Subject: Practice cell for assembly automation, 20 a year

Hello,

We equip technical colleges. We need an enclosed automated assembly cell with a six-axis robot arm. Students first run it and later strip the arm down to its joints, so we must be able to buy its motors, gears and bearings singly.

The work is a small cap: 10 g, 28 mm across, 10 mm long, with a 9.1 mm bore that seats 6 mm deep. Our feeder hands over three at a time, 70 mm apart, 1,048 mm above the floor and at least 200 mm behind the cell's back wall. It bolts on with four M8 screws on 216 x 30 mm. The cell should press caps home with an adjustable force of up to 75 N, check that they are there, pass some on to a pick-and-place exercise and collect rejects. One station must change to other cap sizes without tools. We expect ten caps a minute. An emergency stop must not drop a cap.

The arm carries 3 kg at a flange to ISO 9409-1-31.5-4-M5, so that our other grippers fit. Students must be able to step up to it from the front without opening a door. Safety distances are to follow ISO 13855.

The rooms are dry, with a 230 V 16 A socket and 6 bar air. The cell passes a door 2.0 m high, goes up in a lift that takes 520 kg of it, and then rolls to its place. It may use 2.3 m of width and 2.6 m of depth, with everything that moves.

We aim at a build cost of 65,000 euros. You have the usual machining, welding, sheet metal and coating, and suppliers for castings of all kinds, moulding, forging, extrusions, printing and circuit boards.

Regards,
Head of purchasing, training equipment

**Design reasoning**

**What the brief turns into**

The caps weigh almost nothing. Three other things size the cell: 3 kg on a stretched arm, an open front, and a handover point outside the back wall. Ten caps a minute means 18 s for each batch of three.

**Layout and enclosure**

1. **Arm at the front, stations in an arc.** The deck is 1,850 x 1,100 mm with a 370 x 260 mm notch at the front right. The waist axis is 142 mm from the front edge and 258 mm from the notch. A plain rectangle would put its right edge 628 mm from the arm, out of easy reach. The caps lie about 1,050 mm high, 20 mm above the shoulder axis, where the arm reaches farthest. The farthest taught place, a cradle, is 610 mm from the waist. The wrist reaches 100 + 250 + 250 = 600 mm, and the tool adds 187 mm.

2. **Aluminium deck on a welded frame.** The frame is 40 x 40 x 3 steel tube. The deck is 15 mm 6061 and weighs about 78 kg. Steel of equal stiffness would be 15 x (70/210)^(1/3) = 10.4 mm thick and weigh about 157 kg, which takes the cell from 460 to 540 kg. That is over the lift's limit. The castors carry 250 kg each: on an uneven floor two diagonal wheels can take nearly all of it, about 230 kg each if the weight is central.

3. **Scanners at the open front.** A light curtain in the front opening would need 1,600 x 0.4 s = 640 mm to the arm, and there is no such room. A floor scanner under the cabinet watches the approach to the front and the notch instead. The other walls are 30 mm slotted profile with 6 mm acrylic panes. A second scanner watches the rear, and a small light curtain the opening under the operator's panel.

**The arm**

4. **Built from catalogue drives.** A sealed, ready-made arm would fail the strip-down need. Each joint has a servo and a strain wave reducer, and all but the flange have a belt between them. Static loads with 3 kg centred 35 mm ahead of the tool face, using estimated link masses:
   - Shoulder: 9.81 x (3 x 0.611 + 1 x 0.52 + 2 x 0.36 + 3 x 0.25 + 5 x 0.125) = 44 N m, of 52 rated.
   - Elbow: 9.81 x (3 x 0.361 + 1 x 0.27 + 2 x 0.11) = 15 N m, of 24.
   - Roll and bend: 3 x 9.81 x 0.111 plus the wrist's own weight, about 3.5 N m, of 5.4 and 5.
   - The waist carries no weight in torque. It brakes 3.4 kg m² from 6.28 rad/s at 74 N m in 0.3 s.

   The reducers set these ratings. The shoulder motor alone could give 1.27 x 44/36 x 100 = 155 N m before losses. Elbow, bend and flange reach full speed at the motors' 6,000 rpm limit.

5. **Cast links.** Foot, shoulder, upper arm, elbow and forearm are sand-cast A356. Twenty sets a year would not repay die-casting tools, and milling such hollow shapes from solid wastes most of the block. The castings have 1.2° of draft and mostly 2 to 3 mm of stock on machined faces. Shoulder, elbow and bend have a ball bearing opposite the reducer, on the stub of a milled cheek that is screwed on.

6. **A waist stop that gives way.** A runaway carries 0.5 x 3.4 x 6.28² = 67 J. The stop is an annealed 304 pin with a neck 11 mm thick and 20 mm long, which bends over and is then renewed. In normal use the drive's peak gives 74/0.104 = 712 N, or 712 x 24.5/131 = 133 MPa in the neck, so it stays straight. A urethane sleeve takes slow knocks. How far the pin bends is still to be tested.

7. **Cables inside.** They run through the hollow waist and roll, in acetal sleeves, screwed to the links, that keep them off the spinning shafts. Ties on both sides of each large joint spread the twist over a free length; at the bend, a tie and a rubber gland hold a coil. The tool's vacuum tubes leave the forearm as a coil.

8. **Three suction heads.** One trip collects the whole batch. Each cup is rated 9 N, against the 3 N with which a soft O-ring holds a cap on its nose. The heads are 60 mm apart, so that the long stem clears the forearm. The feeder's caps are 70 mm apart, so the heads pick in turn, which costs time.

**Moving and pressing the caps**

9. **Air shuttle.** It only needs two end positions, so a rodless cylinder replaces a servo axis with its drive and saves cost. Bore 25 at 0.5 MPa gives 245 N over a 1,150 mm stroke. A swivel turns the three nests toward the arm, and a pin locks it at each end.

10. **Pressing on the return stroke.** With the slide out, the arm sets a cap on its nose from under the ram. A fork then draws it home. Its 22 mm gap passes the 20 mm spindle and bears 3 mm on each side of the cap. With a 6 mm rod, the 16 mm cylinder pulls π/4 x (16² − 6²) x 0.5 = 86 N. Each of the two fixtures has its own regulator and two cap sensors.

11. **Change spindles.** At the buffer station, plain 10 mm shanks slide into reamed nests. A gripper holds each with about 2 x 34 x 0.2 = 14 N, well over the 3 N of a cap being drawn off. Open the gripper and the spindle pulls out by hand.

12. **Other stations.** A tall station lifts a cap from the cradle and carries it to a pusher. A rack, a lift and a cross slide offer more noses for exercises. Rejects slide down a 24° chute into a lift-off tray.

13. **Stopping.** A stop dumps the air, but the vacuum ejector is fed ahead of the dump valve. Pilot checks hold both lifts and stop the shuttle. The contactor drops after 0.4 s, once the arm has braked.

**How it is made, 20 a year**

- Frame: sawn tube, welded, drilled in a jig afterwards, powder coated.
- Deck, floors, doors: laser-cut or punched sheet and plate, folded where needed. Cut edges are deburred by hand before coating.
- Guard: sawn profile; laser-cut acrylic, bent hot for the operator box.
- Station plates: mostly sawn 6061 flat bar or laser-cut plate, drilled in jigs, anodised. Plain shapes keep the cost down.
- Arm covers: printed in nylon powder. Seven an arm is 140 a year in four shapes, too few for moulds.
- Spindles, collars, tool rings: turned.
- Bought: drives, controller, slides, valves, safety devices, drag chains.

**Assembly and service**

1. Weld and coat the frame; fit feet, castors, floors, controls and doors, then the deck.
2. Build the arm on the bench from the foot outward, laying the cables as the links go on; covers last, except the elbow's cap. Set it on two dowels and four M8 screws.
3. Build each station aside and align it to the arm. Ream its pin holes through base, any pad and deck together, so that it returns to its place after removal. The cross slide is only screwed down.
4. Fit the shuttle and the reject chute, then the guard; wire, and teach the points.
5. Belts are tensioned by sliding the motor plates; the waist's by screws from outside the foot.

**Check against the brief**

The model that follows lacks the changes asked for below. Its release waits for all of them.

- Singly bought drives: met. Stripping the arm down: to be tested; the three ball bearings and the flange's motor are bonded in. O-rings on the stubs and a clamp at the motor must replace the adhesive; their hold has to be worked out.
- 3 kg: static joint torques met; castings, screws, stiffness and acceleration with that load to be tested.
- Tool flange: met, once its 5 mm pin is changed: the one for our tool stands 18 mm out of the flange, too long for most other grippers.
- Feeder: met. Noses 1,048 mm high, 70 mm apart; caps at least 236 mm behind the wall; four 9 mm holes on 216 x 30. The noses face the cell's back wall and the third is 36 mm longer; the feeder must allow for both.
- 75 N, adjustable: met by calculation, 86 N before friction.
- Cap check: sensors fitted; to be tested.
- Pick-and-place exercise: met.
- Rejects: to be tested. The chute's near edge is 758 mm from the waist, against 787 mm of full reach, the 1,047 mm high rack stands in front of part of it, and no path is taught yet.
- Tool-free change: met.
- Ten caps a minute: to be tested. Shuttle and swivel take 2 x (2.3 + 0.75) = 6.1 s of the 18.
- No dropped caps: missed at the tall station, whose gripper loses its air with the dump; it needs a pilot check valve, as the lifts have. Vacuum holds the caps on the arm; to be tested.
- Front access: met.
- ISO 13855: missed in three places.
  - Right-hand opening: the shuttle passes 125 mm from the middle of the curtain, the cross slide's carriage comes within 73 mm and its chain within about 22 mm. Even a stop in 0.1 s would need 2,000 x 0.1 = 200 mm, so the opening must be closed.
  - Rear: the field reaches 1,600 mm past the beam and about 1,590 is needed, but the shuttle's chain swings 186 mm past the beam, so the field must reach 1,590 + 186 = 1,776 mm. This allows the shuttle (1,590 - 1,158 - 65)/1,600 = 0.23 s to stop, which must be timed before the field is set.
  - Front: 1,600 x 0.4 + 1,158 + 65 = 1,863 mm is needed beyond the parked tool. That lies within the 3 m field, if the controller keeps the arm to its parked reach in front; stopping times are to be measured.
  - Doors: their switches don't lock them, and a twin fixture's slide runs about 100 mm from the rear wall, which leaves 100/1,600 = 0.06 s for a stop. Locking switches must keep them shut until everything stands still; that time is to be measured.
- Dry room: open louvres and three fans suffice in principle; heating to be tested.
- Supply: met, 2,800/230 = 12.2 A; air is regulated to 5 bar.
- Height: met, 1.81 m.
- Mass: met on the estimate, 460 kg.
- Rolling: met on a level floor, on four castors. On an uneven one a wheel comes close to its 250 kg; to be tested.
- Floor: met while it runs, 2.05 m wide and 2.54 m deep, even with the arm stretched out in front and the chain at its rear end. Missed with the left door wide open, which takes 2.56 m of width, and with the rear door at that end folded right back, 2.50 m. The first must become two leaves, 2.56 - 0.54/2 = 2.29 m, at the cost of another lock; the second needs a stop at 90°.
- 65,000 euros: not costed. Air axes, printed covers and sawn plates serve it.

The cabinet's left end stays open; clear covers shut off the switchgear there. Two door panes have open windows, 174 x 160 and 156 x 150 mm, wide enough to reach through; they need covers before the cell runs.

design.py (build123d, millimetres) builds the pieces and their assembly, and ends with product, the parts list, where each made piece names the folder of its shop programs. Its other words: bodies: what moves as one, the first standing still; joins: how the copies of a body hold; joints: a tree, each at 0 in the pose drawn; stops: copies that meet at the end of a range; couples: gears, screws, belts and cables; cables: drawn only; order: each copy with the way it comes from, and how far; show: about six seconds of the product at work; slings: cloth or cord fast to two bodies; yearly: how many are made in a year; spec: the ratings, loads, sizes and flows of such a product; drives: what moves each axis; tools: tool points with their payload; tolerances: datums, sizes and fits that matter, by piece. Part 1 of 7:

FILE: design.py
"""Enclosed assembly cell: welded cabinet, L-shaped deck, guard, six-axis arm, shuttle and five stations."""

import functools
import math
from bisect import bisect
from collections import defaultdict, namedtuple
from contextlib import contextmanager
from itertools import accumulate, combinations

from build123d import *


# ---- Patterns that sizes are given in
def polar(radius, angle):
    return radius * math.cos(math.radians(angle)), radius * math.sin(math.radians(angle))


def ring(diameter, count, start=0):
    return [polar(diameter / 2, start + 360 * k / count) for k in range(count)]


def corners(dx, dy, x=0, y=0):
    return [(x + i * dx / 2, y + j * dy / 2) for i in (-1, 1) for j in (-1, 1)]


def pair(dx, dy=0, x=0, y=0):
    return [(x + i * dx / 2, y + i * dy / 2) for i in (-1, 1)]


def span(width, middle=0):
    return middle - width / 2, middle + width / 2


# ---- Screws and shop standards
PITCH = {3: 0.5, 4: 0.7, 5: 0.8, 6: 1, 8: 1.25, 16: 2, 20: 1.5}
FINE_THREADS = (20,)
TAP_DRILL = {3: 2.5, 4: 3.3, 5: 4.2, 6: 5, 8: 6.8, 16: 14, 20: 18.5}
CLEARANCE = {3: 3.4, 4: 4.5, 5: 5.5, 6: 6.6, 8: 9}
COUNTERBORE = {3: 6.5, 4: 8, 5: 10, 6: 11, 8: 15}
CAP_HEAD = {3: 5.5, 4: 7, 5: 8.5, 6: 10, 8: 13}  # ISO 4762
BUTTON_HEAD = {3: 5.7, 4: 7.6, 5: 9.5, 6: 10.5}  # ISO 7380
SUNK_HEAD = 2.24  # ISO 10642, times the thread
WASHER = {4: (4.3, 9, 0.8), 5: (5.3, 10, 1), 6: (6.4, 12, 1.6)}  # ISO 7089: bore, outside, thickness
LOCK_NUT = {3: (5.5, 2.4, 4), 4: (7, 3.2, 5), 5: (8, 4.7, 6.2)}  # ISO 10511: across flats, hexagon, height
RIVET_NUT = {3: (5, 4, 7.5), 4: (6, 4.5, 8.7), 5: (7, 5.5, 9.8), 6: (9, 6.5, 11.2)}  # hole, thread, length as set
RIVET_HEAD, RIVET_GRAMS = 0.5, {3: 0.6, 4: 1, 5: 1.4, 6: 3}  # depth of its countersink
HEX_KEY = {3: 2.5, 4: 3, 5: 4, 6: 5, 8: 6}
SCREW_LENGTHS = (4, 5, 6, 8, 10, 12, 16, 20, 25, 30, 35, 40, 45, 50, 55, 60, 70, 80)
DRILL_POINT = 0.3  # height of a 118 degree point, times the drill
DRAFT, STOCK, ROUGH = 1.2, 2, 3  # sand castings: degrees, machining stock, and the stock on a face that has draft
LEAD_IN = 0.5
DOWEL_LENGTHS, REAM_STOCK = (10, 14, 24, 32, 35, 45), 0.2  # ISO 2338 m6, in holes reamed H7
PIN_PLAY = 0.05  # the pins of the arm's links are tight in one piece; the piece that goes on to them is reamed oversize
PINNED_TO_DECK = [  # each stack is aligned and clamped on the deck, and its pin holes are then drilled and reamed through all of it
    *[(f"{name} base", f"{name} pad") for name in ("Twin", "Buffer", "Tall", "Press")],
    ("Rack base",), ("Column base",), ("Stand plate", "Stand pad"), ("Stand plate", "Cross pad"), ("Arm foot", "Arm pad"),
]

AL, CAST_AL, PROFILE_AL, STEEL, SHEET = "aluminium 6061-T6", "aluminium A356", "aluminium 6063-T6", "mild steel S235", "steel DC01"
UP, DOWN, RIGHT, LEFT, REAR, FRONT = (0, 0, 1), (0, 0, -1), (1, 0, 0), (-1, 0, 0), (0, 1, 0), (0, -1, 0)
CUT, BASED, FLIP = Mode.SUBTRACT, (Align.CENTER, Align.CENTER, Align.MIN), Rot(180, 0, 0)

# ---- Cabinet and deck. x runs from the left end, y from the front.
LENGTH, DEPTH, OVERALL, NOTCH = 1480, 1100, 1850, 260
FRAME_LOW, FRAME_TOP, DECK_T = 135, 685, 15
DECK_TOP = FRAME_TOP + DECK_T
TUBE, TUBE_WALL, TUBE_R, TUBE_CAP = 40, 3, 5, 3
BAY_POSTS, SIDE_POSTS = (490, 990), (NOTCH + TUBE / 2, 555)
BEARERS, FLOOR_BEARERS = (350, 490, 990, 1222), (255, 740, 1225)
BRACE_ANGLE, BRACE_FOOT = 30, 468
BAY_LOW, BAY_TOP = FRAME_LOW + TUBE, FRAME_TOP - TUBE
BAY_HEIGHT, BAY_MIDDLE = BAY_TOP - BAY_LOW, (BAY_LOW + BAY_TOP) / 2
BAYS = [(TUBE, BAY_POSTS[0] - TUBE / 2), (BAY_POSTS[0] + TUBE / 2, BAY_POSTS[1] - TUBE / 2), (BAY_POSTS[1] + TUBE / 2, LENGTH - TUBE)]
SIDE_BAYS = [(SIDE_POSTS[0] + TUBE / 2, SIDE_POSTS[1] - TUBE / 2), (SIDE_POSTS[1] + TUBE / 2, DEPTH - TUBE)]
FOOT_PAD, FOOT_PAD_AT, LEVELLER_AT, CASTOR_AT, CASTOR_BOLTS = (170, 80, 16), (88, 43), (36, TUBE / 2), (135, 43), 48
LEVELLER, CASTOR = (60, 16, 150), (64, 75, 26, 108)  # pad, stem, top; plate, wheel, tread, height
PANEL_STRIP, PANEL_T, PANEL_GAP, PANEL_SCREW_PITCH = (440, 25, 5), 4, 2, 175
DOOR_SHEET, DOOR_FLANGE, DOOR_BEND, DOOR_WIDTH = 1.5, 21, 1.5, 426
PACKER = (12, 5.3, 2)  # fills the room that a folded piece needs in the welded frame
FAN_DOOR, AIR_BOX_WIDTH = (DOOR_WIDTH - 4, BAY_HEIGHT - PACKER[2]), BAYS[1][1] - BAYS[1][0] - PACKER[2]
FAN, FAN_BOLTS, FAN_HOLE, FAN_HEIGHT = (120, 25), 105, 112, 288
LOUVRE, LOUVRE_LOW, LOUVRE_PITCH, LOUVRES = (100, 12, 5), 365, 30, 5
GREY_DOOR_GAP, GREY_HINGES, PULL_CUT, PULL_AT = 3, 314, (36, 84), 62
END_HINGE, END_HINGES_AT, END_KEEPER = (12, 50), (222, 610), (100, 22, 18)  # on the legs of the open end, which take a door if the user wants one
FLOOR_T, FLOOR_EDGE = 2, 23
FLOOR_HOLES = [(x, y, CLEARANCE[5]) for x in (122, 268) for y in (300, 523, 746)]
DECK_HOLES = [(1405, 338), (1788, 662), (62, 74), (1412, 204), (1055, 862), (885, 765), (726, 559), (363, 692), (266, 495), (1417, 925), (1369, 1025)]
DECK_HOLE_D, DECK_BUSH, LINED_HOLES = 40, (1362, 275, 64), (0, 4, 5, 8, 9, 10)  # those that leads pass
DECK_TAPS = ring(60, 4)  # M4 for a blanking cover, round each hole
DECK_SCREWS = [(x, y) for x in (130, 740, 1340) for y in (20, DEPTH - 20)] + [(x, y) for x in (20, LENGTH - 20) for y in (180, 680)] + [(OVERALL - 20, y) for y in (420, 940)]

# ---- Controls in the cabinet
BACK_PLATE_T, DIN_RAIL, DIN_HEIGHTS = 2, (620, 35, 7.5), (520, 330)  # EN 60715 top-hat rail
CONTROLLER, CONTROLLER_AT = (260, 420, 300), (1170, 330)
CONTROL_COVER, COVER_NOTCH, COVER_VENTS, COVER_POSTS = (544, 458, 4), (18, 40), (120, 5, 16, 4), corners(320, 440)  # vents: length, width, pitch, rows
COVER_AT = BEARERS[0] - TUBE / 2
COVER_POST = (12, 12, BAYS[0][1] - BACK_PLATE_T - COVER_AT)
MAIN_SWITCH, MAIN_SWITCH_AT, SWITCH_KNOB = (80, 70, 120), (105, 880), 80  # its knob lies so far under the deck
MAINS_AT, AIR_INLET_AT, LEAD_HOLES = (105, 900), (550, 985), (550, 850)
GLAND = (20, 25, 27, 9)  # M20 x 1.5: thread, across flats, height, length of thread
EARTH_LUG, PLATE_EARTH_AT, DECK_EARTH_AT = (9, 1, 22), (-400, -170), (400, 780)  # lug: ring, thickness, length
SCANNER, SCANNER_AT, DOOR_CATCH, CATCH_SCREWS = (80, 80, 55), (600, 90), (46, 14, 13), (35, 7.4)
SCANNER_PLUG = (12, 8)  # M12 connector, which stands through the floor
REAR_SCANNER_AT = (LENGTH - SCANNER_AT[0], DEPTH - SCANNER_AT[1])  # it looks to the rear, round the shuttle's way out
LEAD_HEIGHT, LEAD_WINDOW = 600, 56  # where leads and tubes cross the cabinet
AIR_BOX = (135, 450, 2)  # depth, height, sheet
VALVE_ISLAND, VALVES, EJECTOR, AIR_SET, REGULATOR = (130, 190, 55), 14, (50, 90, 45), (50, 190), (36, 90)

# ---- Guard: 30 x 30 profile, whose slot takes a 6 mm pane
PROFILE, SLOT, SLOT_LIP, SLOT_ROOM, SLOT_DEPTH, SLOT_FLOOR, PROFILE_BORE = 30, 6.4, 2, 16, 8.5, 8, 5
ROOF = 1810
SILL, EAVES = DECK_TOP + PROFILE, ROOF - PROFILE
PANE_T, PANE_BITE, HEAD_SINK = 6, 8, 12  # screw heads lie under the floor of the slot
FRONT_POST, NOTCH_POST, LEFT_POST, REAR_POSTS, PANEL_POST = 580, 110, 590, (1090, 1355), 697
FRONT_RAILS, RIGHT_RAIL, REAR_RAIL, RIGHT_PANE_LOW = (1075, 1145), 1380, 1400, 990
ROOF_BARS, ROOF_STRUTS = (NOTCH + PROFILE / 2, 680), (597, 1375)
ROOF_HOLE, ROOF_HOLE_EDGE, ROOF_HOLE_PITCH = 6, 10, 155
CUBE_WALL, SILL_SCREW_PITCH = 3.5, 560
DOOR_GAP, LEFT_DOOR_AJAR, REAR_DOOR_OPENS, HINGE_PITCH = 3, 4, 143, 420
DOOR_HEIGHT = EAVES - SILL - 2 * DOOR_GAP
REAR_DOOR = (REAR_POSTS[0] - 1.5 * PROFILE - 3 * DOOR_GAP) / 2
LEFT_DOOR = LEFT_POST - 1.5 * PROFILE - 2 * DOOR_GAP
REAR_WINDOW, LEFT_WINDOW = (30, -40, 174, 160), (-8, 0, 156, 150)  # from the pane's middle, and size
HINGE, HINGE_SCREWS = (56, 26, 5), (16.5, 32)  # length, leaf, thickness; from the pin, and apart
HANDLE, DOOR_SWITCH, LEFT_SWITCH_AT, REAR_SWITCHES_AT = (120, 16, 40), (60, 26, 22), 480, (420, 620)
SCREEN_CUT, SCREEN_AT, BUTTON_HOLE, BUTTONS_AT, BUTTON_PITCH = (182, 134), (0, 15), 22.3, (-37, -128), 80
VENT_SLOT, VENTS_AT, VENT_PITCH = (34, 6), (-128, 92), 28
OPERATOR_BOX = (370, 342, 90, 4)
SHELF, SHELF_TOP, SHELF_TUBE, SHELF_TUBES, SHELF_SCREWS = (157, 850, 5), 743, (70, 4), (345, 640), corners(80, 50)
SHELF_FOOT, SHELF_LEDGE = (70, 92, 5), (380, 38, 25)  # the ledge carries the shelf behind its tubes
CURTAIN, CURTAIN_SCREWS = (244, 16, 14), 200  # light curtain across the opening under the operator's pane
CLEAR_CHUTE, CHUTE_TOP, CHUTE_SLOPE, CHUTE_ROD, CHUTE_SCREWS = (390, 112, 46, 4), (28, 296, 1245), 44, 16, 26  # screws: above its floor

# ---- Arm: axes. Its own x points forward, y to its left.
ARM_AT = (1222, 142)
ARM_PAD = (176, 176, 10)
ARM_BOLTS = 150  # square of four M8
WAIST_ANGLE, BEND_ANGLE = 94, 2
SHOULDER_OUT, SHOULDER_UP, UPPER_ARM, FOREARM = 100, 320, 250, 250
ELBOW_RANGE = [-51, 225]
WHITE, COVER_WHITE = "#ecebee paint", "#dcd6e0 paint"

# ---- Arm: reducers, motors, belts and bearings
Reducer = namedtuple("Reducer", "flange thick bolts count body depth out length bore shaft output out_bolts out_m input in_bolts")
SIZE_20 = Reducer(95, 8, 84, 12, 74, 25.5, 19, 51.5, 21, 26, 62, 46, 4, 34, 27.5)
SIZE_17 = Reducer(84, 7, 74, 12, 64, 28.5, 20, 56.5, 19, 24, 54, 40, 3, 32, 25.5)
SIZE_14 = Reducer(74, 7, 64, 8, 54, 26, 19, 52.5, 14, 18, 45, 34, 3, 27, 20.5)
SIZE_11 = Reducer(54, 4, 47, 6, 40, 9, 13, 29.5, 0, 8, 30, 22, 3, 8, 0)
PILOT, PILOT_PLAY = 2.5, 0.02  # a flat unit's output centres its link; that of a hollow unit stands only 1 proud, so two dowels locate the link
SHOULDER_RECESS, ELBOW_RECESS = SIZE_20.flange + 6, SIZE_17.flange + 4  # 3 and 2 clear of the cast bosses that turn in them
Servo = namedtuple("Servo", "square across pilot bolts m stator brake encoder shaft shaft_out")
SERVO_400 = Servo(60, 80, 50, 70, 4, 68, 29.5, 14, 14, 12.5)
SERVO_100 = Servo(40, 53, 30, 46, 3, 52, 32, 18, 8, 12.5)
SERVO_50 = Servo(40, 53, 30, 46, 3, 38, 16, 14, 8, 9.5)
Belt = namedtuple("Belt", "pitch width teeth driven driver")
WAIST_BELT, SHOULDER_BELT, ELBOW_BELT = Belt(3, 9, 110, 44, 36), Belt(3, 9, 120, 44, 36), Belt(3, 9, 133, 40, 30)
ROLL_BELT, BEND_BELT = Belt(3, 9, 54, 36, 24), Belt(2, 6, 140, 30, 30)
PULLEY_FLANGE, PULLEY_RIM, PULLEY_GAP, PULLEY_REACH = 1, 1.8, 3.5, 5.5  # gap: from the motor's face; reach: over the reducer's input
MOTOR_PLATE, EAR_ANGLE = 3, 24
SMALL_EARS, LARGE_EARS, EAR_WIDTH, EAR_ROOM = 59, 82, 13, 16
TAKE_UP, JACK_GAP = 1.5, 3  # a motor's travel each way to tension its belt; the waist's, on its jack screws
JACK_HEIGHT, DRAW_PITCH, PUSH_PITCH = 95, 40, 24  # two screws draw the waist's motor bracket and two push it
Sleeve = namedtuple("Sleeve", "tube bore length flange thick screws")
WAIST_SLEEVE, ROLL_SLEEVE = Sleeve(20, 18, 70, 36, 3, 28), Sleeve(13.2, 11.5, 68, 27, 2, 20)
SLEEVE_PLAY, SLEEVE_MOUTH, SHAFT_ROOM, SHAFT_CLEAR = 0.05, 0.8, 2, 8
SHOULDER_BEARING, ELBOW_BEARING, WRIST_BEARING = (80, 100, 10), (50, 65, 7), (30, 42, 7)
BEARING_PRESS, SEAT_GROWTH = 0.015, 0.0004  # an outer ring's grip when the arm runs 40 K warm, and how much aluminium has outgrown steel by then
STUB_PLAY, STUB_GAP = 0.02, 0.3  # the inner ring finds its place on the stub, and is bonded there
FRAMELESS = (40, 24, 13, 17, 8)  # stator outside, air gap, length over the windings, rotor bore, stack
INSULATOR, STATOR_LEAD = (39.8, 24.4, 0.5), (3.2, -16)  # discs on the end windings; hole for the motor's cable, and its place off the axis

# ---- Arm: foot
FOOT_PLATE, FOOT_CORNER, FOOT_SPOT = (176, 172, 18), 12, 16
COLUMN_D, COLUMN_TOP, FOOT_WALL = 148, 182, 6
FOOT_PINS = pair(112, 152)
BUMPER, BUMPER_AT, BUMPER_SEAT = (18, 9), 104, (30, 162)  # the waist's end stop: its head over the sleeve; seat: diameter and height
BUMPER_HEAD, BUMPER_NECK, BUMPER_COLLAR = 15, (11, 20, 1.5), (28, 3)  # neck: diameter, length, radius at its ends
BUMPER_STUD, BUMPER_RELIEF, BUMPER_BOSS = (20, 20), (17.7, 3), 44  # M20 x 1.5, in a boss under the box's roof
BUMPER_SOCKET, BUMPER_PILOT = (6, 3.5), (6.2, 4.5)  # hexagon and its drilled hole: size and depth
TURRET_LUG, LUG_ROOT = (110, 11), (98, 38)  # reach and width; where it begins to widen, and its width at the rim
WAIST_TRAVEL = round(180 - math.degrees(math.asin((BUMPER[0] + TURRET_LUG[1]) / 2 / BUMPER_AT)), 2)
WAIST_SEAT, WAIST_DECK = 165, 12
BOX_END, BOX_WIDTH, BOX_EAVES, BOX_ROOF, BOX_TOP, BOX_FLOOR = 155, 124, 115, 90, 168, 10
BOX_SCREWS = [(y * side, z) for y, z in ((53, 12), (53, 108), (38, 158)) for side in (-1, 1)]
STOP_PAD = (84, 156, 146, 166)  # length, across both, from and to z
STOP_PAD_TAPS = pair(60)
END_PLATE, PLUG_PITCH, PLUG_HEIGHT = 5, 52, 52
PLUG_HOLE, SOCKET_FLANGE, SOCKET_SCREWS = 26, (31, 31, 3), 24.6  # MIL-DTL-26482, shell 16
AIR_UNIONS, UNION_ENDS = [(y, 147) for y in (-26, 0, 26)], (-12, 10)
PLUG_DISC = (104, 3, 62)  # diameter, thickness, height of its middle
FOOT_EARTH_AT = (42, 77)  # across and up, inside the end plate
BRAKE_BOARD, BOARD_HEIGHT, BOARD_SCREWS, BOARD_SPACER = (88, 24, 1.6), 24, 79, 4
BOARD_INLET, BOARD_OUTLETS, BOARD_PLUGS_Y = -31, (-8, 1, 10, 19, 28), -6
INLET_PITCH, INLET_HEIGHT = 2.5, 7  # JST XH for the brake supply: its plug is too large for the outlets behind the fuse
OUTLET_PITCH, OUTLET_HEIGHT = 2, 6  # JST PH for the brakes
WAIST_BRACKET = (70, 46, 4)  # width, leg, inside radius
TURRET_D, TURRET_T, CABLE_HOLE = 166, 10, 30

# ---- Arm: shoulder and upper arm
HUB_R, HUB_HALF, SHOULDER_REAR_R, SHOULDER_SLOPE = 56, 58, 52, 36
CHEEK_IN, CHEEK_OUT, COVER_HEIGHT, COVER_RIM, COVER_WALL = 60, 74, 18, 7, 2.5
SHOULDER_SIDE = [(-59, -2), (67, -2), (67, 10), (53, 10), (53, 78), (29, 108), (-30, 108), (-46, 90), (-46, 10), (-59, 10)]  # above the turret
SHOULDER_SCREWS = [(x, y) for x in (-52, 60) for y in (-40, -6, 28)]
SHOULDER_PINS = [(-35, 28), (42, -40)]
SHOULDER_SEAT, ELBOW_SEAT = 48.5, 44.5  # reducer faces, from the arm's middle
SHOULDER_WINDOW, SHOULDER_GROOVE, SHOULDER_GROOVE_Y = (66, 8), (24, 22, 44), -20
SHOULDER_PLATE_SCREWS, SHOULDER_COVER_SCREWS, SHOULDER_SCALLOP, SHOULDER_PARTING = 81, (52, 92), 24, 64
HUB_WALL, HUB_ROOM = 8, 94
UPPER_R, CROTCH, CHEEK_START = 42, 146, 113
TRUNK_GAP = 2.5  # between the cast faces of the upper arm's trunk and the shoulder's cheek
SCOOP = (75, 66, 14)  # radius, where it starts, its slope
UPPER_WINDOW = (45, 6)
UPPER_PLATE_SCREWS, UPPER_COVER_SCREWS = corners(26, 62, 139), corners(62, 68, 68)

# ---- Arm: elbow, forearm and wrist
ELBOW_REAR, ELBOW_FRONT, ELBOW_BACK, ELBOW_WALL, ELBOW_BARREL = -50, 76, -75, 5, (96, 54)
ELBOW_ROWS = [(ELBOW_REAR - ROUGH, -49, 49, -62, 51, 5, 0), (-20, -50, 50, -62, 52, 5, 0), (30, -50, 50, -62, 52, 5, 0), (55, -48, 48, -56, 50, 5, 0), (ELBOW_FRONT + ROUGH, -45, 45, -46, 46, 5, 0)]
ELBOW_CAP_ROWS = [(ELBOW_BACK, -44, 44, -56, 44, 5, 0), (-62, -47, 47, -60, 48, 5, 0), (ELBOW_REAR, -49, 49, -62, 51, 5, 0)]
ELBOW_CAP_SCREWS = [(-37, 36), (37, 36), (-38, -47), (38, -47)]
ELBOW_PAD, ELBOW_PAD_TAPS = (44, 38, 55), corners(30, 24)
ROLL_SEAT, ROLL_WALL, ROLL_MOTOR_ANGLE = 63, 11, 257
FORE_REAR, FORE_ROOT, FORE_HALF, FORK_R = 77, 182, 45, 32
FORK_IN, FORK_OUT, FORE_TOP, FORK_TOP, FORE_WALL, FORE_ROOF = 29.5, 35, 46.5, 46, 6, 27
FORE_ROOM, FORE_ACCESS, FORK_PLUG_GRIP, FORE_BOSSES = (88, 175), 44, 7.7, corners(84, 74, 131)
FOREARM_PORT = (104, 10)  # where the vacuum tubes come out: place and hole
FORE_COVER_SCREWS, FORE_SEAMS = pair(0, 74, 108) + pair(0, 54, 222), (156, 166)
BEND_SEAT, BEND_BOSS, FORK_RELIEF = 26, 53.6, (122, 0.5)  # the fork is milled where the wrist sweeps it
WRIST_R, WRIST_HALF, WRIST_NECK, WRIST_FRONT, WRIST_ROOM, WRIST_WALL = 31, 28.5, 52, 29, 36, 5
NOSE_D, FLANGE_SEAT, NOSE_PINS = 57, 52, pair(46)
HUB_LENGTH, HUB_SOCKET, HUB_SEAT, HUB_STUB, HUB_LAND = 17, 6, FRAMELESS[3] - 0.04, 9.96, 2.5  # rotor hub
ENCODER = (24, 9.5, 5.5, 16)  # pocket, its depth, reader, magnet ring
WRIST_LEAD, ENCODER_LEAD = (8, -14.5), -12.9  # hole for the leads of motor and encoder, and how far aside it and the encoder's lead lie
LEAD_GLAND, LEAD_GLAND_AT = (8.4, 5), 14  # pressed into that hole, it grips both leads

# ---- Tool
TOOL_FLANGE, TOOL_BOLTS, TOOL_PILOT, TOOL_PIN = (40, 11), 31.5, 20, 5  # ISO 9409-1-31.5-4-M5: 40 h8 outside, 20 H7 recess, 5 H7 pin hole
TOOL_RECESS, BAR_RECESS, FLANGE_BORE, TOOL_SPIGOT = 4, 3, 10, (TOOL_PILOT - 0.02, 12, 19.5)
TOOL_RINGS = [(46, 5), (42, 4), (48, 4)]
TOOL_BAR, TOOL_HUB, HEAD_PITCH = (142, 20, 22), 48, 60  # at this pitch the long stem turns clear of the forearm
SHANK_M, SHANK_LENGTH, RELIEF, SOCKET_DEPTH, AIR_WAY, FLATS = 8, 10.5, (6.4, 2.5), 12.5, 4, 17
SHANK = [(RELIEF[0], -SHANK_LENGTH), (SHANK_M, 0.8 - SHANK_LENGTH), (SHANK_M, -RELIEF[1]), (RELIEF[0], -RELIEF[1]), (RELIEF[0], 0)]
PORT_M, PORT_DEPTH, FITTING_HEIGHT, SIDE_PORT = 5, 5.5, 14, (3, 14.5)  # side port: drill, and its depth under the face of the socket
SPINDLE = [(11, 0), (11, 8), (15, 8), (15, 13), (9, 13), (9, 20), (20, 20), (20, 25), (13, 25), (13, 36), (9, 36), (9, 42)]
LONG_SPINDLE = [(11, 0), (11, 8), (18, 8), (18, 14), (13, 14), (13, 24), (9, 24), (9, 30), (15, 30), (15, 46), (9, 46), (9, 54), (20, 54), (20, 60), (13, 60), (13, 72), (9, 72), (9, 78)]
# The workpiece is a cap of 10 g, 28 across and 10 long, whose 9.1 bore goes 6 over a spindle's nose
NOSE_RING, NOSE_GROOVE = (7.4, 1), (1.4, 3)  # a soft O-ring, stretched into its groove and squeezed 13%, keeps it there with about 3 N; groove: width, and from the tip
SUCTION_PAD = [(14, 3), (22, 6), (28, 12), (28, 24), (22, 30), (16, 34)]

# ---- Stations. Plates are (length along x, width along y, thickness).
STATION_PAD, STATION_BASE = 10, 14
SLOT_TRAVEL, JACK_BLOCK, JACK_REACH, JACK_SCREWS = 12, (10, 34, 16), 2, 22
ADJUSTING_SCREW, THIN_NUT = (20, 14, 6), (10, 3)  # length, and the knurled head; ISO 4035 M6
Slide = namedtuple("Slide", "length width height table table_width table_height stroke screws start", defaults=(5,))
TWIN_SLIDE, SMALL_SLIDE, LONG_SLIDE = Slide(190, 44, 22, 110, 44, 12, 50, 140), Slide(150, 40, 22, 90, 40, 12, 50, 100), Slide(240, 50, 26, 220, 50, 12, 100, 150)
SHUTTLE_AXIS, CROSS_AXIS = Slide(1365, 70, 38, 150, 110, 14, 1150, 1315, 55), Slide(340, 44, 26, 80, 60, 12, 250, 290)  # the shuttle stops where the elbow can fold to it
SLIDE_PLAY, SLIDE_LUG, END_BLOCK = 0.05, (12, 8, 5), (25, 40, 24)  # end block: length, and more than the tube in width and height
PORT_OUT, PORT_PITCH, PORT_HEIGHT = 10, 12, 8
STOPPER = (9, 22)
COLLAR, NEST_BLOCK, SENSOR = (28, 36), (26, 40, 48), (20, 11, 31)
SENSOR_SCREWS, PROBE_HEIGHT = 25.4, 28
COLLAR_BACK = [(22, 0), (COLLAR[0], 6)]
COLLAR_NOSE = [(COLLAR[0], 20), (20, 28), (18, COLLAR[1])]
NEST_POCKET = (22, 20, 4.5, 14)  # length, width, corner, depth

TWINS_AT, TWIN_PLATE, TWIN_POST, TWIN_POSTS = [(872, 643), (1045, 740)], (154, 190), (20, 20, 262), (130, 166)
TWIN_NEST_PLATE, TWIN_JAW, TWIN_NEST, TWIN_JAW_PITCH, TWIN_FRONT = (130, 70, 8), (38, 62, 8), (36, 30, 58), 86, -56
TWIN_BED, TWIN_BED_Y, TWIN_SLIDE_Y, TWIN_BLADE_PITCH = (84, 275, 16), 132, 168, 116
TWIN_CARRIER, TWIN_HEAD, TWIN_BLADE, TWIN_ADJUSTER = (46, 170, 10), (44, 60, 16), (18, 8, 56), (12, 30, 24)
TWIN_RAM, RAM_GROOVE, TWIN_PROBE_HEIGHT = (16, 258, 12), 9, 42
TWIN_FORK, FORK_GAP, FORK_DROP = (32, 37, 6), 22, 23  # the gap passes the tool's spindle; drop: from the ram's middle to the cap's
TWIN_JAW_SCREWS, MICROMETER, MICROMETER_TRAVEL = pair(0, 30), (10, 34), 6.5
TWIN_NEST_SLOTS = [(x, y) for x in span(TWIN_JAW_PITCH) for _, y in TWIN_JAW_SCREWS]
TWIN_BLADE_Y, TWIN_AIM = -8, (7, -130)  # each sensor looks at its side of the cap's rim

POST_STAND_AT, POST_STAND_PLATE, HEX_POST, HEX_POSTS = (608, 147), (78, 186), (18, 286), (54, 162)
POST_STAND_TOP, NEST_PITCH, GRIPPER = (130, 186, 12), 66, (56, 30, 26)
GRIPPER_SCREWS, FINGER_GUIDE, FINGER_SPAN, FINGER_STROKE = pair(22, x=-8), 18, 23, 3  # guide: its face, from the middle; span: open
FINGER, JAW_SCREWS, JAW_T = (15, 8, 10), pair(6.5, x=7.5), 5  # open and shut, bare fingers are 15 and 9 apart, and jaws on their outer faces 31 and 25
BUFFER_GRIPPER_X, GRIPPER_RISER = 5, (40, 166, PROBE_HEIGHT - GRIPPER[2] / 2)
PLAIN_SHANK, SHANK_PLAY = (10, 39), 0.06  # passes the buffer's nest, and ends between the fingers
SHANK_DRAW = PLAIN_SHANK[1] + 5  # so far out, a change spindle is free of its nest
COLLAR_TAIL = [(PLAIN_SHANK[0] - 2, -PLAIN_SHANK[1]), (PLAIN_SHANK[0] - SHANK_PLAY, 1 - PLAIN_SHANK[1]), (PLAIN_SHANK[0] - SHANK_PLAY, 0)]
SENSOR_FORK = [(-38, 0), (38, 0), (38, 170), (26, 170), (26, 140), (14, 128), (-14, 128), (-26, 140), (-26, 170), (-38, 170)]

FLAT_PLATE, FLAT_PLATE_AT, STEP_AT, STEP_PLATE, STEP_WEB, STEP_WEBS = (446, 345, 10), (338, 252), (188, 143), (146, 70, 12), (12, 50, 45), 70

TALL_AT, TALL_PLATE, TALL_WALL, TALL_WALLS, TALL_TABLE = (497, 588), (365, 152), (12, 150, 301), 260, (345, 152, 15)
TALL_FOOT, TALL_FOOT_X, TALL_UPRIGHT, TALL_RIBS = (200, 140, 14), -82, (205, 12, 240), 115
TALL_RIB = [(0, 0), (115, 0), (115, 16), (45, 22), (24, 45), (18, 210), (0, 210)]
TALL_SLIDES, TALL_LINK, TALL_LIFT_X = (1255, 1072), (170, 50, 8), 663  # heights of the two cross slides
PUSH_SHOE, PUSH_ARM, PUSH_BAR, GRIPPER_PLATE = (90, 40, 8), (14, 24, 84), (120, 24, 10), (40, 130, 8)
GRIPPER_BRACKET, GRIPPER_OUT, TALL_JAW, JAW_GROOVE = (38, 66, 8), 51, (36, 18, 8), 12  # out: the gripper's middle, from the lift's table
TALL_SIDE_PLATE, TALL_SIDE_X, TALL_SIDE_POST = (84, 150, 18), 143, (56, 12, 85)
TALL_FOOT_SCREWS, TALL_SIDE_SCREWS = corners(60, 60, y=20), corners(44, 60, -6, 10)

PRESS_AT, PRESS_PLATE, PRESS_WALL, PRESS_WALLS, PRESS_TOP = (697, 422), (238, 165), (84, 14, 126), 130, (112, 190, 15)
PRESS_RISER, PRESS_DECK, PRESS_POST, PRESS_POSTS, PRESS_GUIDE, PRESS_STOP = (84, 26, 36), (100, 120, 14), (16, 28, 130), 56, (90, 44, 22), (60, 10, 46)
CRADLE_POST, CRADLE, CRADLE_Y = (20, 28, 160), (12, 16, 2, 4), -40  # pocket in which a cap lies on its side: length, width, corner, depth

RACK_AT, RACK_BASE, RACK_WALLS, RACK_FACE, RACK_PITCH, RACK_SHELF = (1258, 750), (170, 110, 12), 135, (147, 75, 12), 43, (123, 60, 10)
RACK_WALL, RACK_SHELF_Z = [(0, 0), (90, 0), (90, 20), (28, 335), (0, 335)], 860
COLUMN_AT, COLUMN_BASE, COLUMN, COLUMN_RIBS = (1411, 835), (110, 125, 12), (96, 12, 470), 84
COLUMN_RIB, COLUMN_SLIDE_Z, COLUMN_HEAD = [(0, 0), (105, 0), (105, 15), (14, 465), (0, 465)], 1105, (40, 150, 12)
REJECT_CHUTE, REJECT_AT, REJECT_SLOPE = (320, 60, 70, 2), (1337, 930, 914), 24
REJECT_SPOUT, SPOUT_LAP = (164, 65, 32, 2), 36  # leads on under the beam to the tray
CHUTE_LEG = (40, 45, 5, 6)  # width, foot, thickness, inside radius
LEG_GUSSET = [(7, 0), (32, 0), (32, 4), (4, 32), (0, 32), (0, 7)]
CHUTE_LEGS = {"Long chute leg": (1225, 300), "Short chute leg": (1335, 250), "Clear chute leg": (290, 335)}  # x and height

# ---- Shuttle and cross slide
BEAM, BEAM_AT, BEAM_TOP = (140, 1445, 15), (1630, 982), 890
BEAM_SLOTS, BEAM_SLOT = [(0, SHUTTLE_AXIS.screws * (k / 3 - 0.5)) for k in range(4)], 4  # they take up the shuttle's tolerance in length
STAND_PLATE, STAND_AT, STAND_PAD, STAND_PADS = (190, 425, 15), (1625, 802), (200, 60, 20), 660
STAND_POST, STAND_WALL = (25, 25), (140, 15)
REJECT_TRAY, TRAY_WALL, TRAY_PINS = (86, 180, 45), 3, pair(0, 140)
BEAM_RIB = [(0, 0), (680, 0), (680, -18), (0, -130)]
TAIL_PLATE, TAIL_PLATE_AT, CROSS_PAD, CROSS_PAD_AT = (288, 280, 15), (1636, 1172), (316, 84, 20), (1637, 978)
TAIL_HOLES = corners(216, 30, y=102)  # for the machine that feeds the shuttle
CHAIN_TRAY, CHAIN_TRAY_AT = (68, 780, 3), (1544, 1270)
Chain = namedtuple("Chain", "width height link lower upper")  # lower, upper: straight runs up to the bend
SHUTTLE_CHAIN, CROSS_CHAIN, CHAIN_END = Chain(30, 18, 25, 200, 770), Chain(26, 12, 20, 260, 170), (24, 3)
HEAD_PLATE = [(-70, -75), (80, -75), (80, 75), (-115, 75), (-115, 40), (-70, 40)]
SWIVEL, SWIVEL_DISC, SWIVEL_X = (84, 66, 36), (46, 10), -28
SWING_PLATE = [(70, -14), (70, 14), (30, 26), (-50, 26), (-95, 92), (-126, 92), (-126, -92), (-95, -92), (-50, -26), (-20, -26), (-14, -70), (14, -70), (50, -50)]
SWING, LOCK_REACH, LOCK_PIN = 90, 57, (8, 42)  # the pin drops into a hole of the swing plate at each end of its swing
HEAD_T, CARRIER_T = 10, 8
SWING_BAR, HEAD_NEST_PITCH = (26, 184, 12), 70
LOCK_POST, LOCK_TOP, LOCK_CYLINDER, LOCK_ROD = (14, 60, 110), (76, 60, 12), (42, 44, 25), (10, 10)  # cylinder: side, height, bore; rod: diameter, stroke
LOCK_WINDOW = (32, 66, 6)
CROSS_BASE, CROSS_AT, CROSS_TRAY = (400, 100, 12), (1597, 502), (360, 44, 3)
CROSS_CARRIER = [(-40, 30), (-40, -62), (-62, -62), (-62, -98), (10, -98), (10, -62), (40, -40), (40, 30)]

# ---- Cables and air tubes
CABLE_BEND, LOOM_RADIUS, ROLL_LOOM_RADIUS, LEAD_SPACING = 3.5, 6, 3.2, 2.4  # bend radius in diameters
TIE_MOUNT, TIE_SCREW, TIE_STRAP, TIE_RUN = (20, 9, 3), 12, (3.6, 1), 28  # screw: behind the strap; run: the loom lies straight so far
ARM_LOOM, ROLL_LOOM, WRIST_LOOM = 16, 10, (6.2, 3.2)  # over the silicone wrap under a tie
CHANNEL, SHOULDER_CHANNEL_AT, ELBOW_CHANNEL_AT = (20, 6), 20, 9  # in the cheeks: width and depth, and how far off their middle
CHANNEL_FLOOR, CHANNEL_LOOM = CHEEK_OUT - CHANNEL[1], CHEEK_OUT - CHANNEL[1] + TIE_MOUNT[2] + ARM_LOOM / 2
FOOT_LEDGE, ELBOW_LEDGE = ((-5, 19), (36, COLUMN_D / 2), (31, 37)), ((ELBOW_REAR - 8, ELBOW_REAR + 5), (-9, 14), (24, 50))  # cast on, for a tie each
TURRET_TIE, SHOULDER_TIE, HUB_TIE, UPPER_TIE, ELBOW_TIE, FOREARM_TIE, FORK_TIE = 24, 50, 34, 100, (-4, 30), 18, 26  # from the joint's axis
FORE_LEDGE = (10, 18, TIE_MOUNT[2] + ROLL_LOOM / 2)  # on the forearm's wall: thickness, width, and the height of its seat
CAP_TURN = (-25, 30)  # where the loom comes into the elbow's cap and turns back
FOOT_LOOM, FORK_LOOM = FOOT_LEDGE[2][0] - TIE_MOUNT[2] - ARM_LOOM / 2, -FORK_OUT - TIE_MOUNT[2] - WRIST_LOOM[1] / 2
LOOP_BEND = 35
# The free loops about the joints' axes, as (angle, radius, place along the axis)
FOOT_LOOP = [(90, 44, FOOT_LOOM), (225, 44, FOOT_LOOM)]
SHOULDER_LOOP = [(90 + SHOULDER_SLOPE, SHOULDER_CHANNEL_AT, CHANNEL_LOOM + 3), (-90, 23, 40), (-180, 30, 28), (-450, HUB_TIE, -4), (-495, HUB_TIE, -8)]
ELBOW_LOOP = [(0, 10, CHANNEL_LOOM - 4), (90, 10, 63), (450, 8, 32)]
MOTOR_COIL = [(-90, 9.6, FORK_LOOM - 1), (90, 9.6, -19), (180, 13.5, -17), (900, 13.5, -2.5), (990, -STATOR_LEAD[1], 0)]
ENCODER_COIL = [(-90, 6.6, FORK_LOOM - 1), (90, 8, -16), (180, 13.5, -14), (810, 13.5, -1), (990, -ENCODER_LEAD, 1)]
SMALL_MOTOR_CABLE, ENCODER_CABLE = (3, "orange rubber"), (2.5, "#2a7a3c plastic")
TUBE_COIL, TUBE_COIL_AT = (10.5, 10, 8), (124, -63)  # radius, pitch and turns of the tool's three tubes; where they start beside the forearm
MOTOR_CABLE, AIR_TUBE, WIDE_TUBE, VACUUM_TUBE, LEAD = (4, "orange rubber"), (4, "clear"), (6, "clear"), (3, "clear"), (3, "grey rubber")
MAINS_CORD, POWER_WIRE, EARTH_WIRE, ARM_CABLE, AIR_HOSE = (10, "black rubber"), (6, "black rubber"), (3, "#50b428 plastic"), (8, "black rubber"), (10, "#2a64c8 plastic")
THIN_LEAD, LEAD_HOLE, BUFFER_HOLE = (2, "grey rubber"), 10, 24


# ---- The parts list, the hole table and the order of assembly
Bore = namedtuple("Bore", "kind size at along depth through sink")  # kind: clear, sunk, tap, rivet, ream or plain
Copy = namedtuple("Copy", "name piece place")
PIECES, HOLES, PLACES, BODIES = {}, defaultdict(dict), defaultdict(list), defaultdict(list, frame=[])
JOINS, JOINTS, COUPLES, DRIVES, STOPS, CABLES, SLINGS = [], [], [], [], [], [], []
STEPS, BODY, STEPS_OF, STEM_HOLDERS, EARTHED = [[]], ["frame"], {}, set(), set()


def listed(make, entry):
    """Enters a piece in the parts list. Its holes, from the hole table, are its last feature."""
    name = make.__name__.removeprefix("make_").replace("_", " ").capitalize()
    PIECES[name] = entry

    @functools.wraps(make)
    def drilled():
        with BuildPart() as piece:
            add(make())
            if HOLES[name]:
                add([Plane(hole.at, z_dir=hole.along).location * hole_tool(hole.kind, hole.size, hole.depth, hole.through, hole.sink) for hole in HOLES[name].values()], mode=CUT)
        return piece.part

    return drilled


def made(material, finish, **words):
    return lambda make: listed(make, {"folder": make.__name__.removeprefix("make_"), "material": material, "finish": finish, **words})


def bought(name, material, finish, grams, **words):
    return lambda make: listed(make, {"bought": name, "material": material, "finish": finish, "grams": grams, **words})


@functools.cache
def hole_tool(kind, size, depth, through, sink):
    """The room of one hole, from its mouth along +z."""
    r = (CLEARANCE[size] if kind in ("clear", "sunk") else RIVET_NUT[size][0] if kind == "rivet" else size) / 2
    if kind in ("sunk", "rivet"):
        rim = SUNK_HEAD * size / 2 if kind == "sunk" else r + RIVET_HEAD
        section = [(rim, 0), (r, rim - r)]
    else:
        section = [(COUNTERBORE[size] / 2, 0), (COUNTERBORE[size] / 2, sink), (r, sink)] if sink else [(r, 0)]
    section += [(r, depth)]
    if through:
        section += [(0, depth)]
    elif kind == "tap":
        core, floor = TAP_DRILL[size], depth + 2 * PITCH[size]
        section += [(core / 2, depth), (core / 2, floor), (0, floor + DRILL_POINT * core)]
    elif kind == "ream":
        section[-1:] = [(r, depth + 1), (0, depth + 1 + DRILL_POINT * (size - REAM_STOCK))]
    else:
        section += [(0, depth + DRILL_POINT * size)]
    with BuildPart() as tool:
        with BuildSketch(Plane.XZ):
            Polygon((0, 0), *section, align=None)
        revolve(axis=Axis.Z)
    return tool.part


def seat(origin, out=UP, along=None):
    """A place whose z points along out and whose x runs along along."""
    return Plane(origin, x_dir=along or (REAR if out in (LEFT, RIGHT) else RIGHT), z_dir=out).location


def point(place, *at):
    return [round(v, 3) for v in (place * Pos(*at)).position]


def way(place, towards=UP):
    return [round(v, 6) for v in (place * Pos(*towards)).position - place.position]


def hole(copy, kind, size, place, depth, through=True, sink=0):
    """A hole in the piece of that copy, from the origin of place down its z."""
    local = copy.place.inverse() * place
    at, along = tuple(v + 0.0 for v in point(local, 0, 0, 0)), tuple(v + 0.0 for v in way(local, DOWN))
    middle = tuple(round(a + b * depth / 2, 1) + 0.0 for a, b in zip(at, along))
    HOLES[copy.piece].setdefault((middle, size), Bore(kind, size, at, along, round(depth, 3), through, sink))


def copy_of(piece, place, body=None):
    PLACES[piece].append(place)
    copy = Copy(f"{piece}-{len(PLACES[piece])}", piece, place)
    BODIES[body or BODY[-1]].append(copy.name)
    return copy


def body_of(copy):
    return next(body for body, names in BODIES.items() if copy.name in names)

def step(copies, come, travel, then=()):
    """One step of assembly. Its way in is given outward: travel along come, then further (direction, distance) moves."""
    names = [c if isinstance(c, str) else c.name for c in copies]
    moves = {"path": [[round(v * far, 3) for v in towards] for towards, far in ((come, travel), *then)]} if then else {"from": list(come), "travel": travel}
    STEPS[-1].append({"put": names, **moves} if STEPS[-1] else {"put": names})
    STEPS_OF.update(dict.fromkeys(names, STEPS[-1]))


def put(piece, place, come=None, travel=60, body=None, then=()):
    """Sets one copy in its place. It comes down its own z unless come says otherwise."""
    copy = copy_of(piece, place, body)
    step([copy], come or way(place), travel, then)
    return copy


def put_unit(parts, place, come=None, travel=60):
    """Sets the parts of one bought unit, given as (piece, body), in one step."""
    copies = [copy_of(piece, place, body) for piece, body in parts]
    step(copies, come or way(place), travel)
    return copies


def join(how, copy, *others):
    JOINS.extend([copy.name, other.name, how] for other in others)


@contextmanager
def aside(name, come=UP, travel=400, then=()):
    """What is put inside is built on the bench, and then set in place as one."""
    STEPS.append([])
    yield
    steps = STEPS.pop()
    STEPS[-1].append({"group": name, "steps": steps})
    step(["@" + name], come, travel, then)


@contextmanager
def moving(body):
    BODY.append(body)
    yield
    BODY.pop()


SCREW_KINDS = {"cap": ("Cap screw", "ISO4762"), "button": ("Button screw", "ISO7380"), "sunk": ("Countersunk screw", "ISO10642")}


def fit_rivet_nuts(m, mouths, sheet, body, reach, then):
    """They are set as soon as their sheet is there, or their frame is welded and coated."""
    (_, thread, length), steps = RIVET_NUT[m], STEPS_OF[sheet.name]
    PIECES[f"Rivet nut M{m}"] = {"bought": f"flush rivet nut M{m}, small countersunk head, grip 1.5 to 3, steel", "material": "steel", "finish": "zinc steel", "grams": RIVET_GRAMS[m],
                                 "threads": [{"male": False, "d": m, "pitch": PITCH[m], "from": [0, 0, round(thread - length, 1)], "to": [0, 0, -length]}]}
    nuts = [copy_of(f"Rivet nut M{m}", mouth, body) for mouth in mouths]
    join("crimp", sheet, *nuts)
    step(nuts, way(mouths[0]), reach or length + 4, then)
    welded = any(sheet.name in pair and how == "weld" for *pair, how in JOINS)
    setting = STEPS[-1].pop()
    steps.insert(len(steps) if welded else next(k + 1 for k, known in enumerate(steps) if sheet.name in known.get("put", ())), setting)


def screws(kind, m, face, spots, through, into, sink=0, gap=0, wall=0, bite=None, reach=0, then=(), washer=False, nut=None, proud=0):
    """Screws that enter at face, pass the (copy, thickness) pairs of through and a gap, and hold in a thread of into.
    sink: depth of a counterbore. wall: thickness of into, if its hole goes right through. bite: most thread in use. reach: its whole way in.
    nut: "rivet" or "lock", where into is too thin for a thread. proud: the head stands so far off, as a jack screw's or on a slotted plate."""
    lift = WASHER[m][2] if washer else proud - sink
    grip = sum(thickness for _, thickness in through) + gap + lift
    if nut:
        length = min(n for n in SCREW_LENGTHS if n >= grip + (RIVET_NUT[m][2] - RIVET_NUT[m][1] + m if nut == "rivet" else wall + LOCK_NUT[m][2]))
    else:
        length = max(n for n in SCREW_LENGTHS if n <= grip + (bite or wall or 2 * m) + 0.01)
    name, standard = SCREW_KINDS[kind]
    piece, copies = f"{name} M{m}x{length}", []
    PIECES[piece] = {"bought": f"{standard} M{m}x{length}"}
    body = body_of(into)
    if washer:
        PIECES[f"Washer M{m}"] = {"bought": f"ISO7089 M{m}"}
        step([copy_of(f"Washer M{m}", face * Pos(*spot), body) for spot in spots], way(face), reach or 10)
    for spot in spots:
        mouth, depth = face * Pos(*spot), 0
        for copy, thickness in through:
            hole(copy, "sunk" if kind == "sunk" and not depth else "clear", m, mouth * Pos(0, 0, -depth), thickness, sink=0 if depth else sink)
            depth += thickness
        hole(into, {None: "tap", "rivet": "rivet", "lock": "clear"}[nut], m, mouth * Pos(0, 0, -depth - gap), wall or math.ceil(2 * (length - grip + 1.5 * PITCH[m])) / 2, through=bool(wall))
        copies.append(copy_of(piece, mouth * Pos(0, 0, lift), body))
    step(copies, way(face), reach or length + sink + 4, then)
    if nut == "rivet":
        fit_rivet_nuts(m, [face * Pos(*spot, lift - grip) for spot in spots], into, body, reach, then)
    elif nut:
        PIECES[f"Lock nut M{m}"] = {"bought": f"ISO10511 M{m}"}
        step([copy_of(f"Lock nut M{m}", face * Pos(*spot, lift - grip - wall) * FLIP, body) for spot in spots], way(face, DOWN), length - grip - wall + 1, then)
    return copies


def dowels(d, face, spots, through, into, bite, wall=0, proud=0, play=0):
    """Pins that enter at face, pass the (copy, thickness) pairs of through and are driven bite deep in into. proud: the most that they stand out."""
    grip = sum(thickness for _, thickness in through)
    length = max(n for n in DOWEL_LENGTHS if n <= grip + bite + proud)
    piece, pins = f"Dowel {d}x{length}", []
    PIECES[piece] = {"bought": f"ISO2338 {d}x{length}"}
    for spot in spots:
        mouth = face * Pos(*spot)
        for copy, thickness in through:
            hole(copy, "ream", d + play, mouth, thickness)
            mouth *= Pos(0, 0, -thickness)
        hole(into, "ream", d, mouth, wall or bite + 0.5, bool(wall))
        pins.append(copy_of(piece, mouth * Pos(0, 0, -bite), body_of(into)))
    step(pins, way(face), grip + bite + 4)
    join("press", into, *pins)


def dowel_sockets(copy, d, face, spots, depth):
    """Blind holes in what is lowered on to the pins that stand out of face."""
    for spot in spots:
        hole(copy, "ream", d, face * Pos(*spot) * FLIP, depth, False)


def placed(piece, number=1):
    return Copy(f"{piece}-{number}", piece, PLACES[piece][number - 1])


def copies(piece, shape):
    return [place * shape for place in PLACES[piece]]


def parts_list():
    """Each piece's entry; the tapped holes of bought units and of what holds a spindle or the bumper are added from the hole table."""
    for name, entry in PIECES.items():
        taps = [h for h in HOLES[name].values() if h.kind == "tap"] if "bought" in entry or name in STEM_HOLDERS else []
        threads = [{"male": False, "d": h.size, "pitch": PITCH[h.size], "from": h.at, "to": [round(a + b * h.depth, 3) for a, b in zip(h.at, h.along)]} for h in taps]
        yield name, {**entry, "threads": entry.get("threads", []) + threads} if threads else entry


# ---- Features and outlines that many pieces share
def block(x, y, z, mode=Mode.ADD):
    """A box between (from, to) on each axis."""
    with Locations(tuple((a + b) / 2 for a, b in (x, y, z))):
        Box(*(abs(b - a) for a, b in (x, y, z)), mode=mode)


def barrel(axis, diameter, start, end, at=(0, 0), mode=Mode.ADD):
    """A cylinder along "x", "y" or "z"; at is its place on the two other axes."""
    origin = list(at)
    origin.insert("xyz".index(axis), min(start, end))
    with Locations(seat(tuple(origin), {"x": RIGHT, "y": REAR, "z": UP}[axis])):
        Cylinder(diameter / 2, abs(end - start), align=BASED, mode=mode)


def hexagon(across, start, end, mode=Mode.ADD):
    """A six-sided prism along z."""
    with BuildSketch(Plane.XY.offset(start)) as outline:
        RegularPolygon(across / 2, 6, major_radius=False)
    extrude(outline.sketch, amount=end - start, mode=mode)


def plate(length, width, thickness, radius=0):
    """A plate centred on the origin, standing on z = 0."""
    with BuildPart() as piece:
        with BuildSketch():
            RectangleRounded(length, width, radius) if radius else Rectangle(length, width)
        extrude(amount=thickness)
    return piece.part


def shaped_plate(outline, thickness, radius=0, windows=()):
    """A plate of that outline, with round windows given as (x, y, diameter)."""
    with BuildPart() as piece:
        with BuildSketch() as sketch:
            Polygon(*outline, align=None)
            if radius:
                fillet(sketch.vertices(), radius)
            for x, y, diameter in windows:
                with Locations((x, y)):
                    Circle(diameter / 2, mode=CUT)
        extrude(amount=thickness, dir=UP)
    return piece.part


def turned(section):
    """A round piece about z, from its half section as (diameter, z) points."""
    with BuildPart() as piece:
        with BuildSketch(Plane.XZ):
            Polygon(*[(d / 2, z) for d, z in section], align=None)
        revolve(axis=Axis.Z)
    return piece.part


def washer_section(outside, bore, length, edge=LEAD_IN):
    return [(bore, 0), (outside - 2 * edge, 0), (outside, edge), (outside, length - edge), (outside - 2 * edge, length), (bore, length)]


def snap_bush(d, wall, flange, height):
    """Lines a hole of diameter d; its barbed skirt, slit if it is long, snaps behind the wall."""
    bore, behind = max(0.8 * d, d - 4), -wall - 0.3
    with BuildPart() as bush:
        add(turned([(bore, height), (flange - 1, height), (flange, 0), (d - 0.2, 0), (d - 0.2, behind), (d + 0.8, behind), (d - 1, behind - 2), (bore, behind - 2)]))
        if wall > 5:
            with Locations((0, 0, behind - 2)):
                with PolarLocations(d / 2, 4):
                    Box(6, 1.5, wall + 1, align=BASED, mode=CUT)
    return bush.part


def male_thread(d, length, pitch=None, start=0):
    return [{"male": True, "d": d, "pitch": pitch or PITCH[d], "from": [0, 0, start], "to": [0, 0, start - length]}]


def teardrop(r1, r2, distance):
    """The outline round a circle at the origin and another at x = distance."""
    lean = math.degrees(math.asin((r1 - r2) / distance))
    (ax, ay), (bx, by) = polar(r1, 90 - lean), polar(r2, 90 - lean)
    with BuildSketch() as outline:
        with BuildLine():
            ThreePointArc((ax, ay), (-r1, 0), (ax, -ay))
            Line((ax, -ay), (distance + bx, -by))
            ThreePointArc((distance + bx, -by), (distance + r2, 0), (distance + bx, by))
            Line((distance + bx, by), (ax, ay))
        make_face()
    return outline.sketch


def make_washer(m):
    bore, outside, thickness = WASHER[m]
    return turned([(bore, 0), (outside, 0), (outside, thickness), (bore, thickness)])


def make_dowel(d, length):
    return turned(washer_section(d, 0, length, 0.1 * d))


def make_lock_nut(m):
    across, flats, height = LOCK_NUT[m]
    with BuildPart() as nut:
        hexagon(across, 0, flats)
        add(turned([(0, flats), (across - 0.4, flats), (across - 1.2, height), (0, height)]))
        Hole(m / 2)
    return nut.part


def make_rivet_nut(m):
    """The collar that folds out behind the sheet as it is set is left out"""
    body, thread, length = RIVET_NUT[m]
    neck, head = 1.15 * m, body + 2 * RIVET_HEAD
    return turned([(neck, 0), (head, 0), (body, -RIVET_HEAD), (body, 0.4 - length), (body - 0.8, -length), (m, -length), (m, thread - length), (neck, thread - length)])


def make_screw(kind, m, length):
    key, tip = HEX_KEY[m] - (kind != "cap") * m / 6, 0.6 * PITCH[m]
    head = {"cap": lambda: [(m, 0), (CAP_HEAD[m], 0), (CAP_HEAD[m], 0.9 * m), (CAP_HEAD[m] - 0.2 * m, m)],
            "button": lambda: [(m, 0), (BUTTON_HEAD[m], 0), (BUTTON_HEAD[m], 0.08 * m), (0.85 * BUTTON_HEAD[m], 0.3 * m), (0.5 * BUTTON_HEAD[m], 0.55 * m)],
            "sunk": lambda: [(m, (1 - SUNK_HEAD) * m / 2), (SUNK_HEAD * m, 0)]}[kind]()
    top = head[-1][1]
    with BuildPart() as screw:
        add(turned([(0, -length), (m - 2 * tip, -length), (m, tip - length), *head, (0, top)]))
        hexagon(key, top - 0.4 * m, top, CUT)
    return screw.part


def tube(length, mitres=(0, 0)):
    """Square tube along x, from the origin; each end is mitred about z by its angle."""
    with BuildPart() as piece:
        with BuildSketch(Plane.YZ.offset(-TUBE)):
            RectangleRounded(TUBE, TUBE, TUBE_R)
            RectangleRounded(TUBE - 2 * TUBE_WALL, TUBE - 2 * TUBE_WALL, TUBE_R - TUBE_WALL, mode=CUT)
        extrude(amount=length + 2 * TUBE)
        for x, angle, keep in zip((0, length), mitres, (Keep.TOP, Keep.BOTTOM)):
            split(bisect_by=Plane((x, 0, 0), z_dir=(*polar(1, -angle), 0)), keep=keep)
    return piece.part


def channel_path(width, leg, thickness):
    half = (width - thickness) / 2
    return [(-half, thickness - leg), (-half, thickness / 2), (half, thickness / 2), (half, thickness - leg)]


def channel(length, width, leg, thickness, radius):
    """A U of sheet: its web lies on z = 0, width along x and length along y; the legs point down."""
    return bent_strip(channel_path(width, leg, thickness), length, thickness, radius)


def along(start, towards, up=None):
    """A place at start whose x runs towards."""
    return Plane(start, x_dir=towards, z_dir=up or (FRONT if towards == UP else UP)).location


def box_unit(length, width, height, lug=12, thick=3):
    """A bought box with a fixing lug at each end."""
    with BuildPart() as unit:
        add(plate(length, width, height, 3))
        block(span(length + 2 * lug), span(width - 8), (0, thick))
    return unit.part


def profile_outline():
    """The corners of the section, once round."""
    half = PROFILE / 2
    side = [(half - 1, -half), (half, 1 - half)]
    slot = [(half, SLOT / 2), (half - SLOT_LIP, SLOT / 2), (half - SLOT_LIP, SLOT_ROOM / 2), (half - SLOT_LIP - 2.5, SLOT_ROOM / 2), (half - SLOT_DEPTH, SLOT_FLOOR / 2)]
    side += [(x, -y) for x, y in slot] + slot[::-1]
    return [(x * c - y * s, x * s + y * c) for c, s in ((1, 0), (0, 1), (-1, 0), (0, -1)) for x, y in side]


def profile(length):
    """Slotted profile along x, from the origin."""
    with BuildPart() as piece:
        with BuildSketch(Plane.YZ):
            Polygon(*profile_outline(), align=None)
            Circle(PROFILE_BORE / 2, mode=CUT)
        extrude(amount=length)
    return piece.part


def pane(width, height, window=None):
    """A pane for that opening: its edges stand in the slots, and its corners are notched."""
    with BuildPart() as piece:
        with BuildSketch():
            Rectangle(width + 2 * PANE_BITE, height - 1)
            Rectangle(width - 1, height + 2 * PANE_BITE)
            if window:
                with Locations(window[:2]):
                    RectangleRounded(*window[2:], 8, mode=CUT)
        extrude(amount=PANE_T)
    return piece.part


def roof_pane(width, depth):
    """It has a row of holes along each strut, and one hole at each bar."""
    rows = [k * ROOF_HOLE_PITCH for k in ((-1, 0, 1) if depth > 2 * ROOF_HOLE_PITCH else (-0.5, 0, 0.5))]
    with BuildPart() as piece:
        add(pane(width, depth))
        with Locations(*[(x, y) for x in span(width - 2 * ROOF_HOLE_EDGE) for y in rows], *pair(0, depth - 2 * ROOF_HOLE_EDGE)):
            Hole(ROOF_HOLE / 2)
    return piece.part


def slotted_plate(sizes, spots, m, angle=90, travel=SLOT_TRAVEL):
    """A plate that is set along its slots, under screws at spots."""
    with BuildPart() as piece:
        with BuildSketch():
            Rectangle(*sizes[:2])
            with Locations(*spots):
                SlotCenterToCenter(travel, CLEARANCE[m], rotation=angle, mode=CUT)
        extrude(amount=sizes[2])
    return piece.part


def section(x, y0, y1, z0, z1, n, mid, slope):
    """The outline across x: y0 to y1 wide at height mid, z0 to z1 high; n says how full it is. Both halves lean in by slope."""
    y, half, edges = (y0 + y1) / 2, (y1 - y0) / 2, []
    for high in (z1 - mid, z0 - mid):
        lean = slope * abs(high)
        turns = [k * math.pi / 400 for k in range(401)]
        rise = [abs(math.sin(t)) ** (2 / n) if 0 < k < 400 else 0 for k, t in enumerate(turns)]
        fine = [Vector(x, y + (half - lean * r) * math.copysign(abs(math.cos(t)) ** (2 / n), math.cos(t)), mid + high * r) for t, r in zip(turns, rise)]
        run = [0, *accumulate((b - a).length for a, b in zip(fine, fine[1:]))]
        spots = [(bisect(run, s := run[-1] * k / 16) - 1, s) for k in range(1, 16)]
        points = [fine[0], *(fine[i] + (fine[i + 1] - fine[i]) * ((s - run[i]) / (run[i + 1] - run[i])) for i, s in spots), fine[-1]]
        ways = [Vector(0, -lean, sense * high).normalized() * (run[-1] / 16) for sense in (1, -1)]
        edges.append(Edge.make_spline(points, ways, parameters=list(range(17)), scale=False))
    return Wire(edges)


def flowing(rows, wall=0):
    """A smooth body along x through rows, or the room a wall inside it."""
    slope = math.tan(math.radians(2 * DRAFT))
    return Solid.make_loft([section(x, y0 + wall, y1 - wall, z0 + wall, z1 - wall, n, mid, slope) for x, y0, y1, z0, z1, n, mid in rows])


def drafted(solid, pull):
    """The solid with draft on its flat sides, both ways from a parting through the origin."""
    box = Plane((0, 0, 0), x_dir=REAR if pull == RIGHT else RIGHT, z_dir=pull)
    bounds = (box.location.inverse() * solid).bounding_box()
    flat = [(x, y) for x, y in ((bounds.min.X, bounds.min.Y), (bounds.max.X, bounds.min.Y), (bounds.max.X, bounds.max.Y), (bounds.min.X, bounds.max.Y))]
    reach = max(-bounds.min.Z, bounds.max.Z) + 1
    lean, middle = reach * math.tan(math.radians(DRAFT)), bounds.center()
    levels = [[(x - math.copysign(inset, x - middle.X), y - math.copysign(inset, y - middle.Y), z) for x, y in flat] for z, inset in ((-reach, lean), (0, 0), (reach, lean))]
    return solid & (box.location * Solid.make_loft([Wire.make_polygon(level) for level in levels], ruled=True))
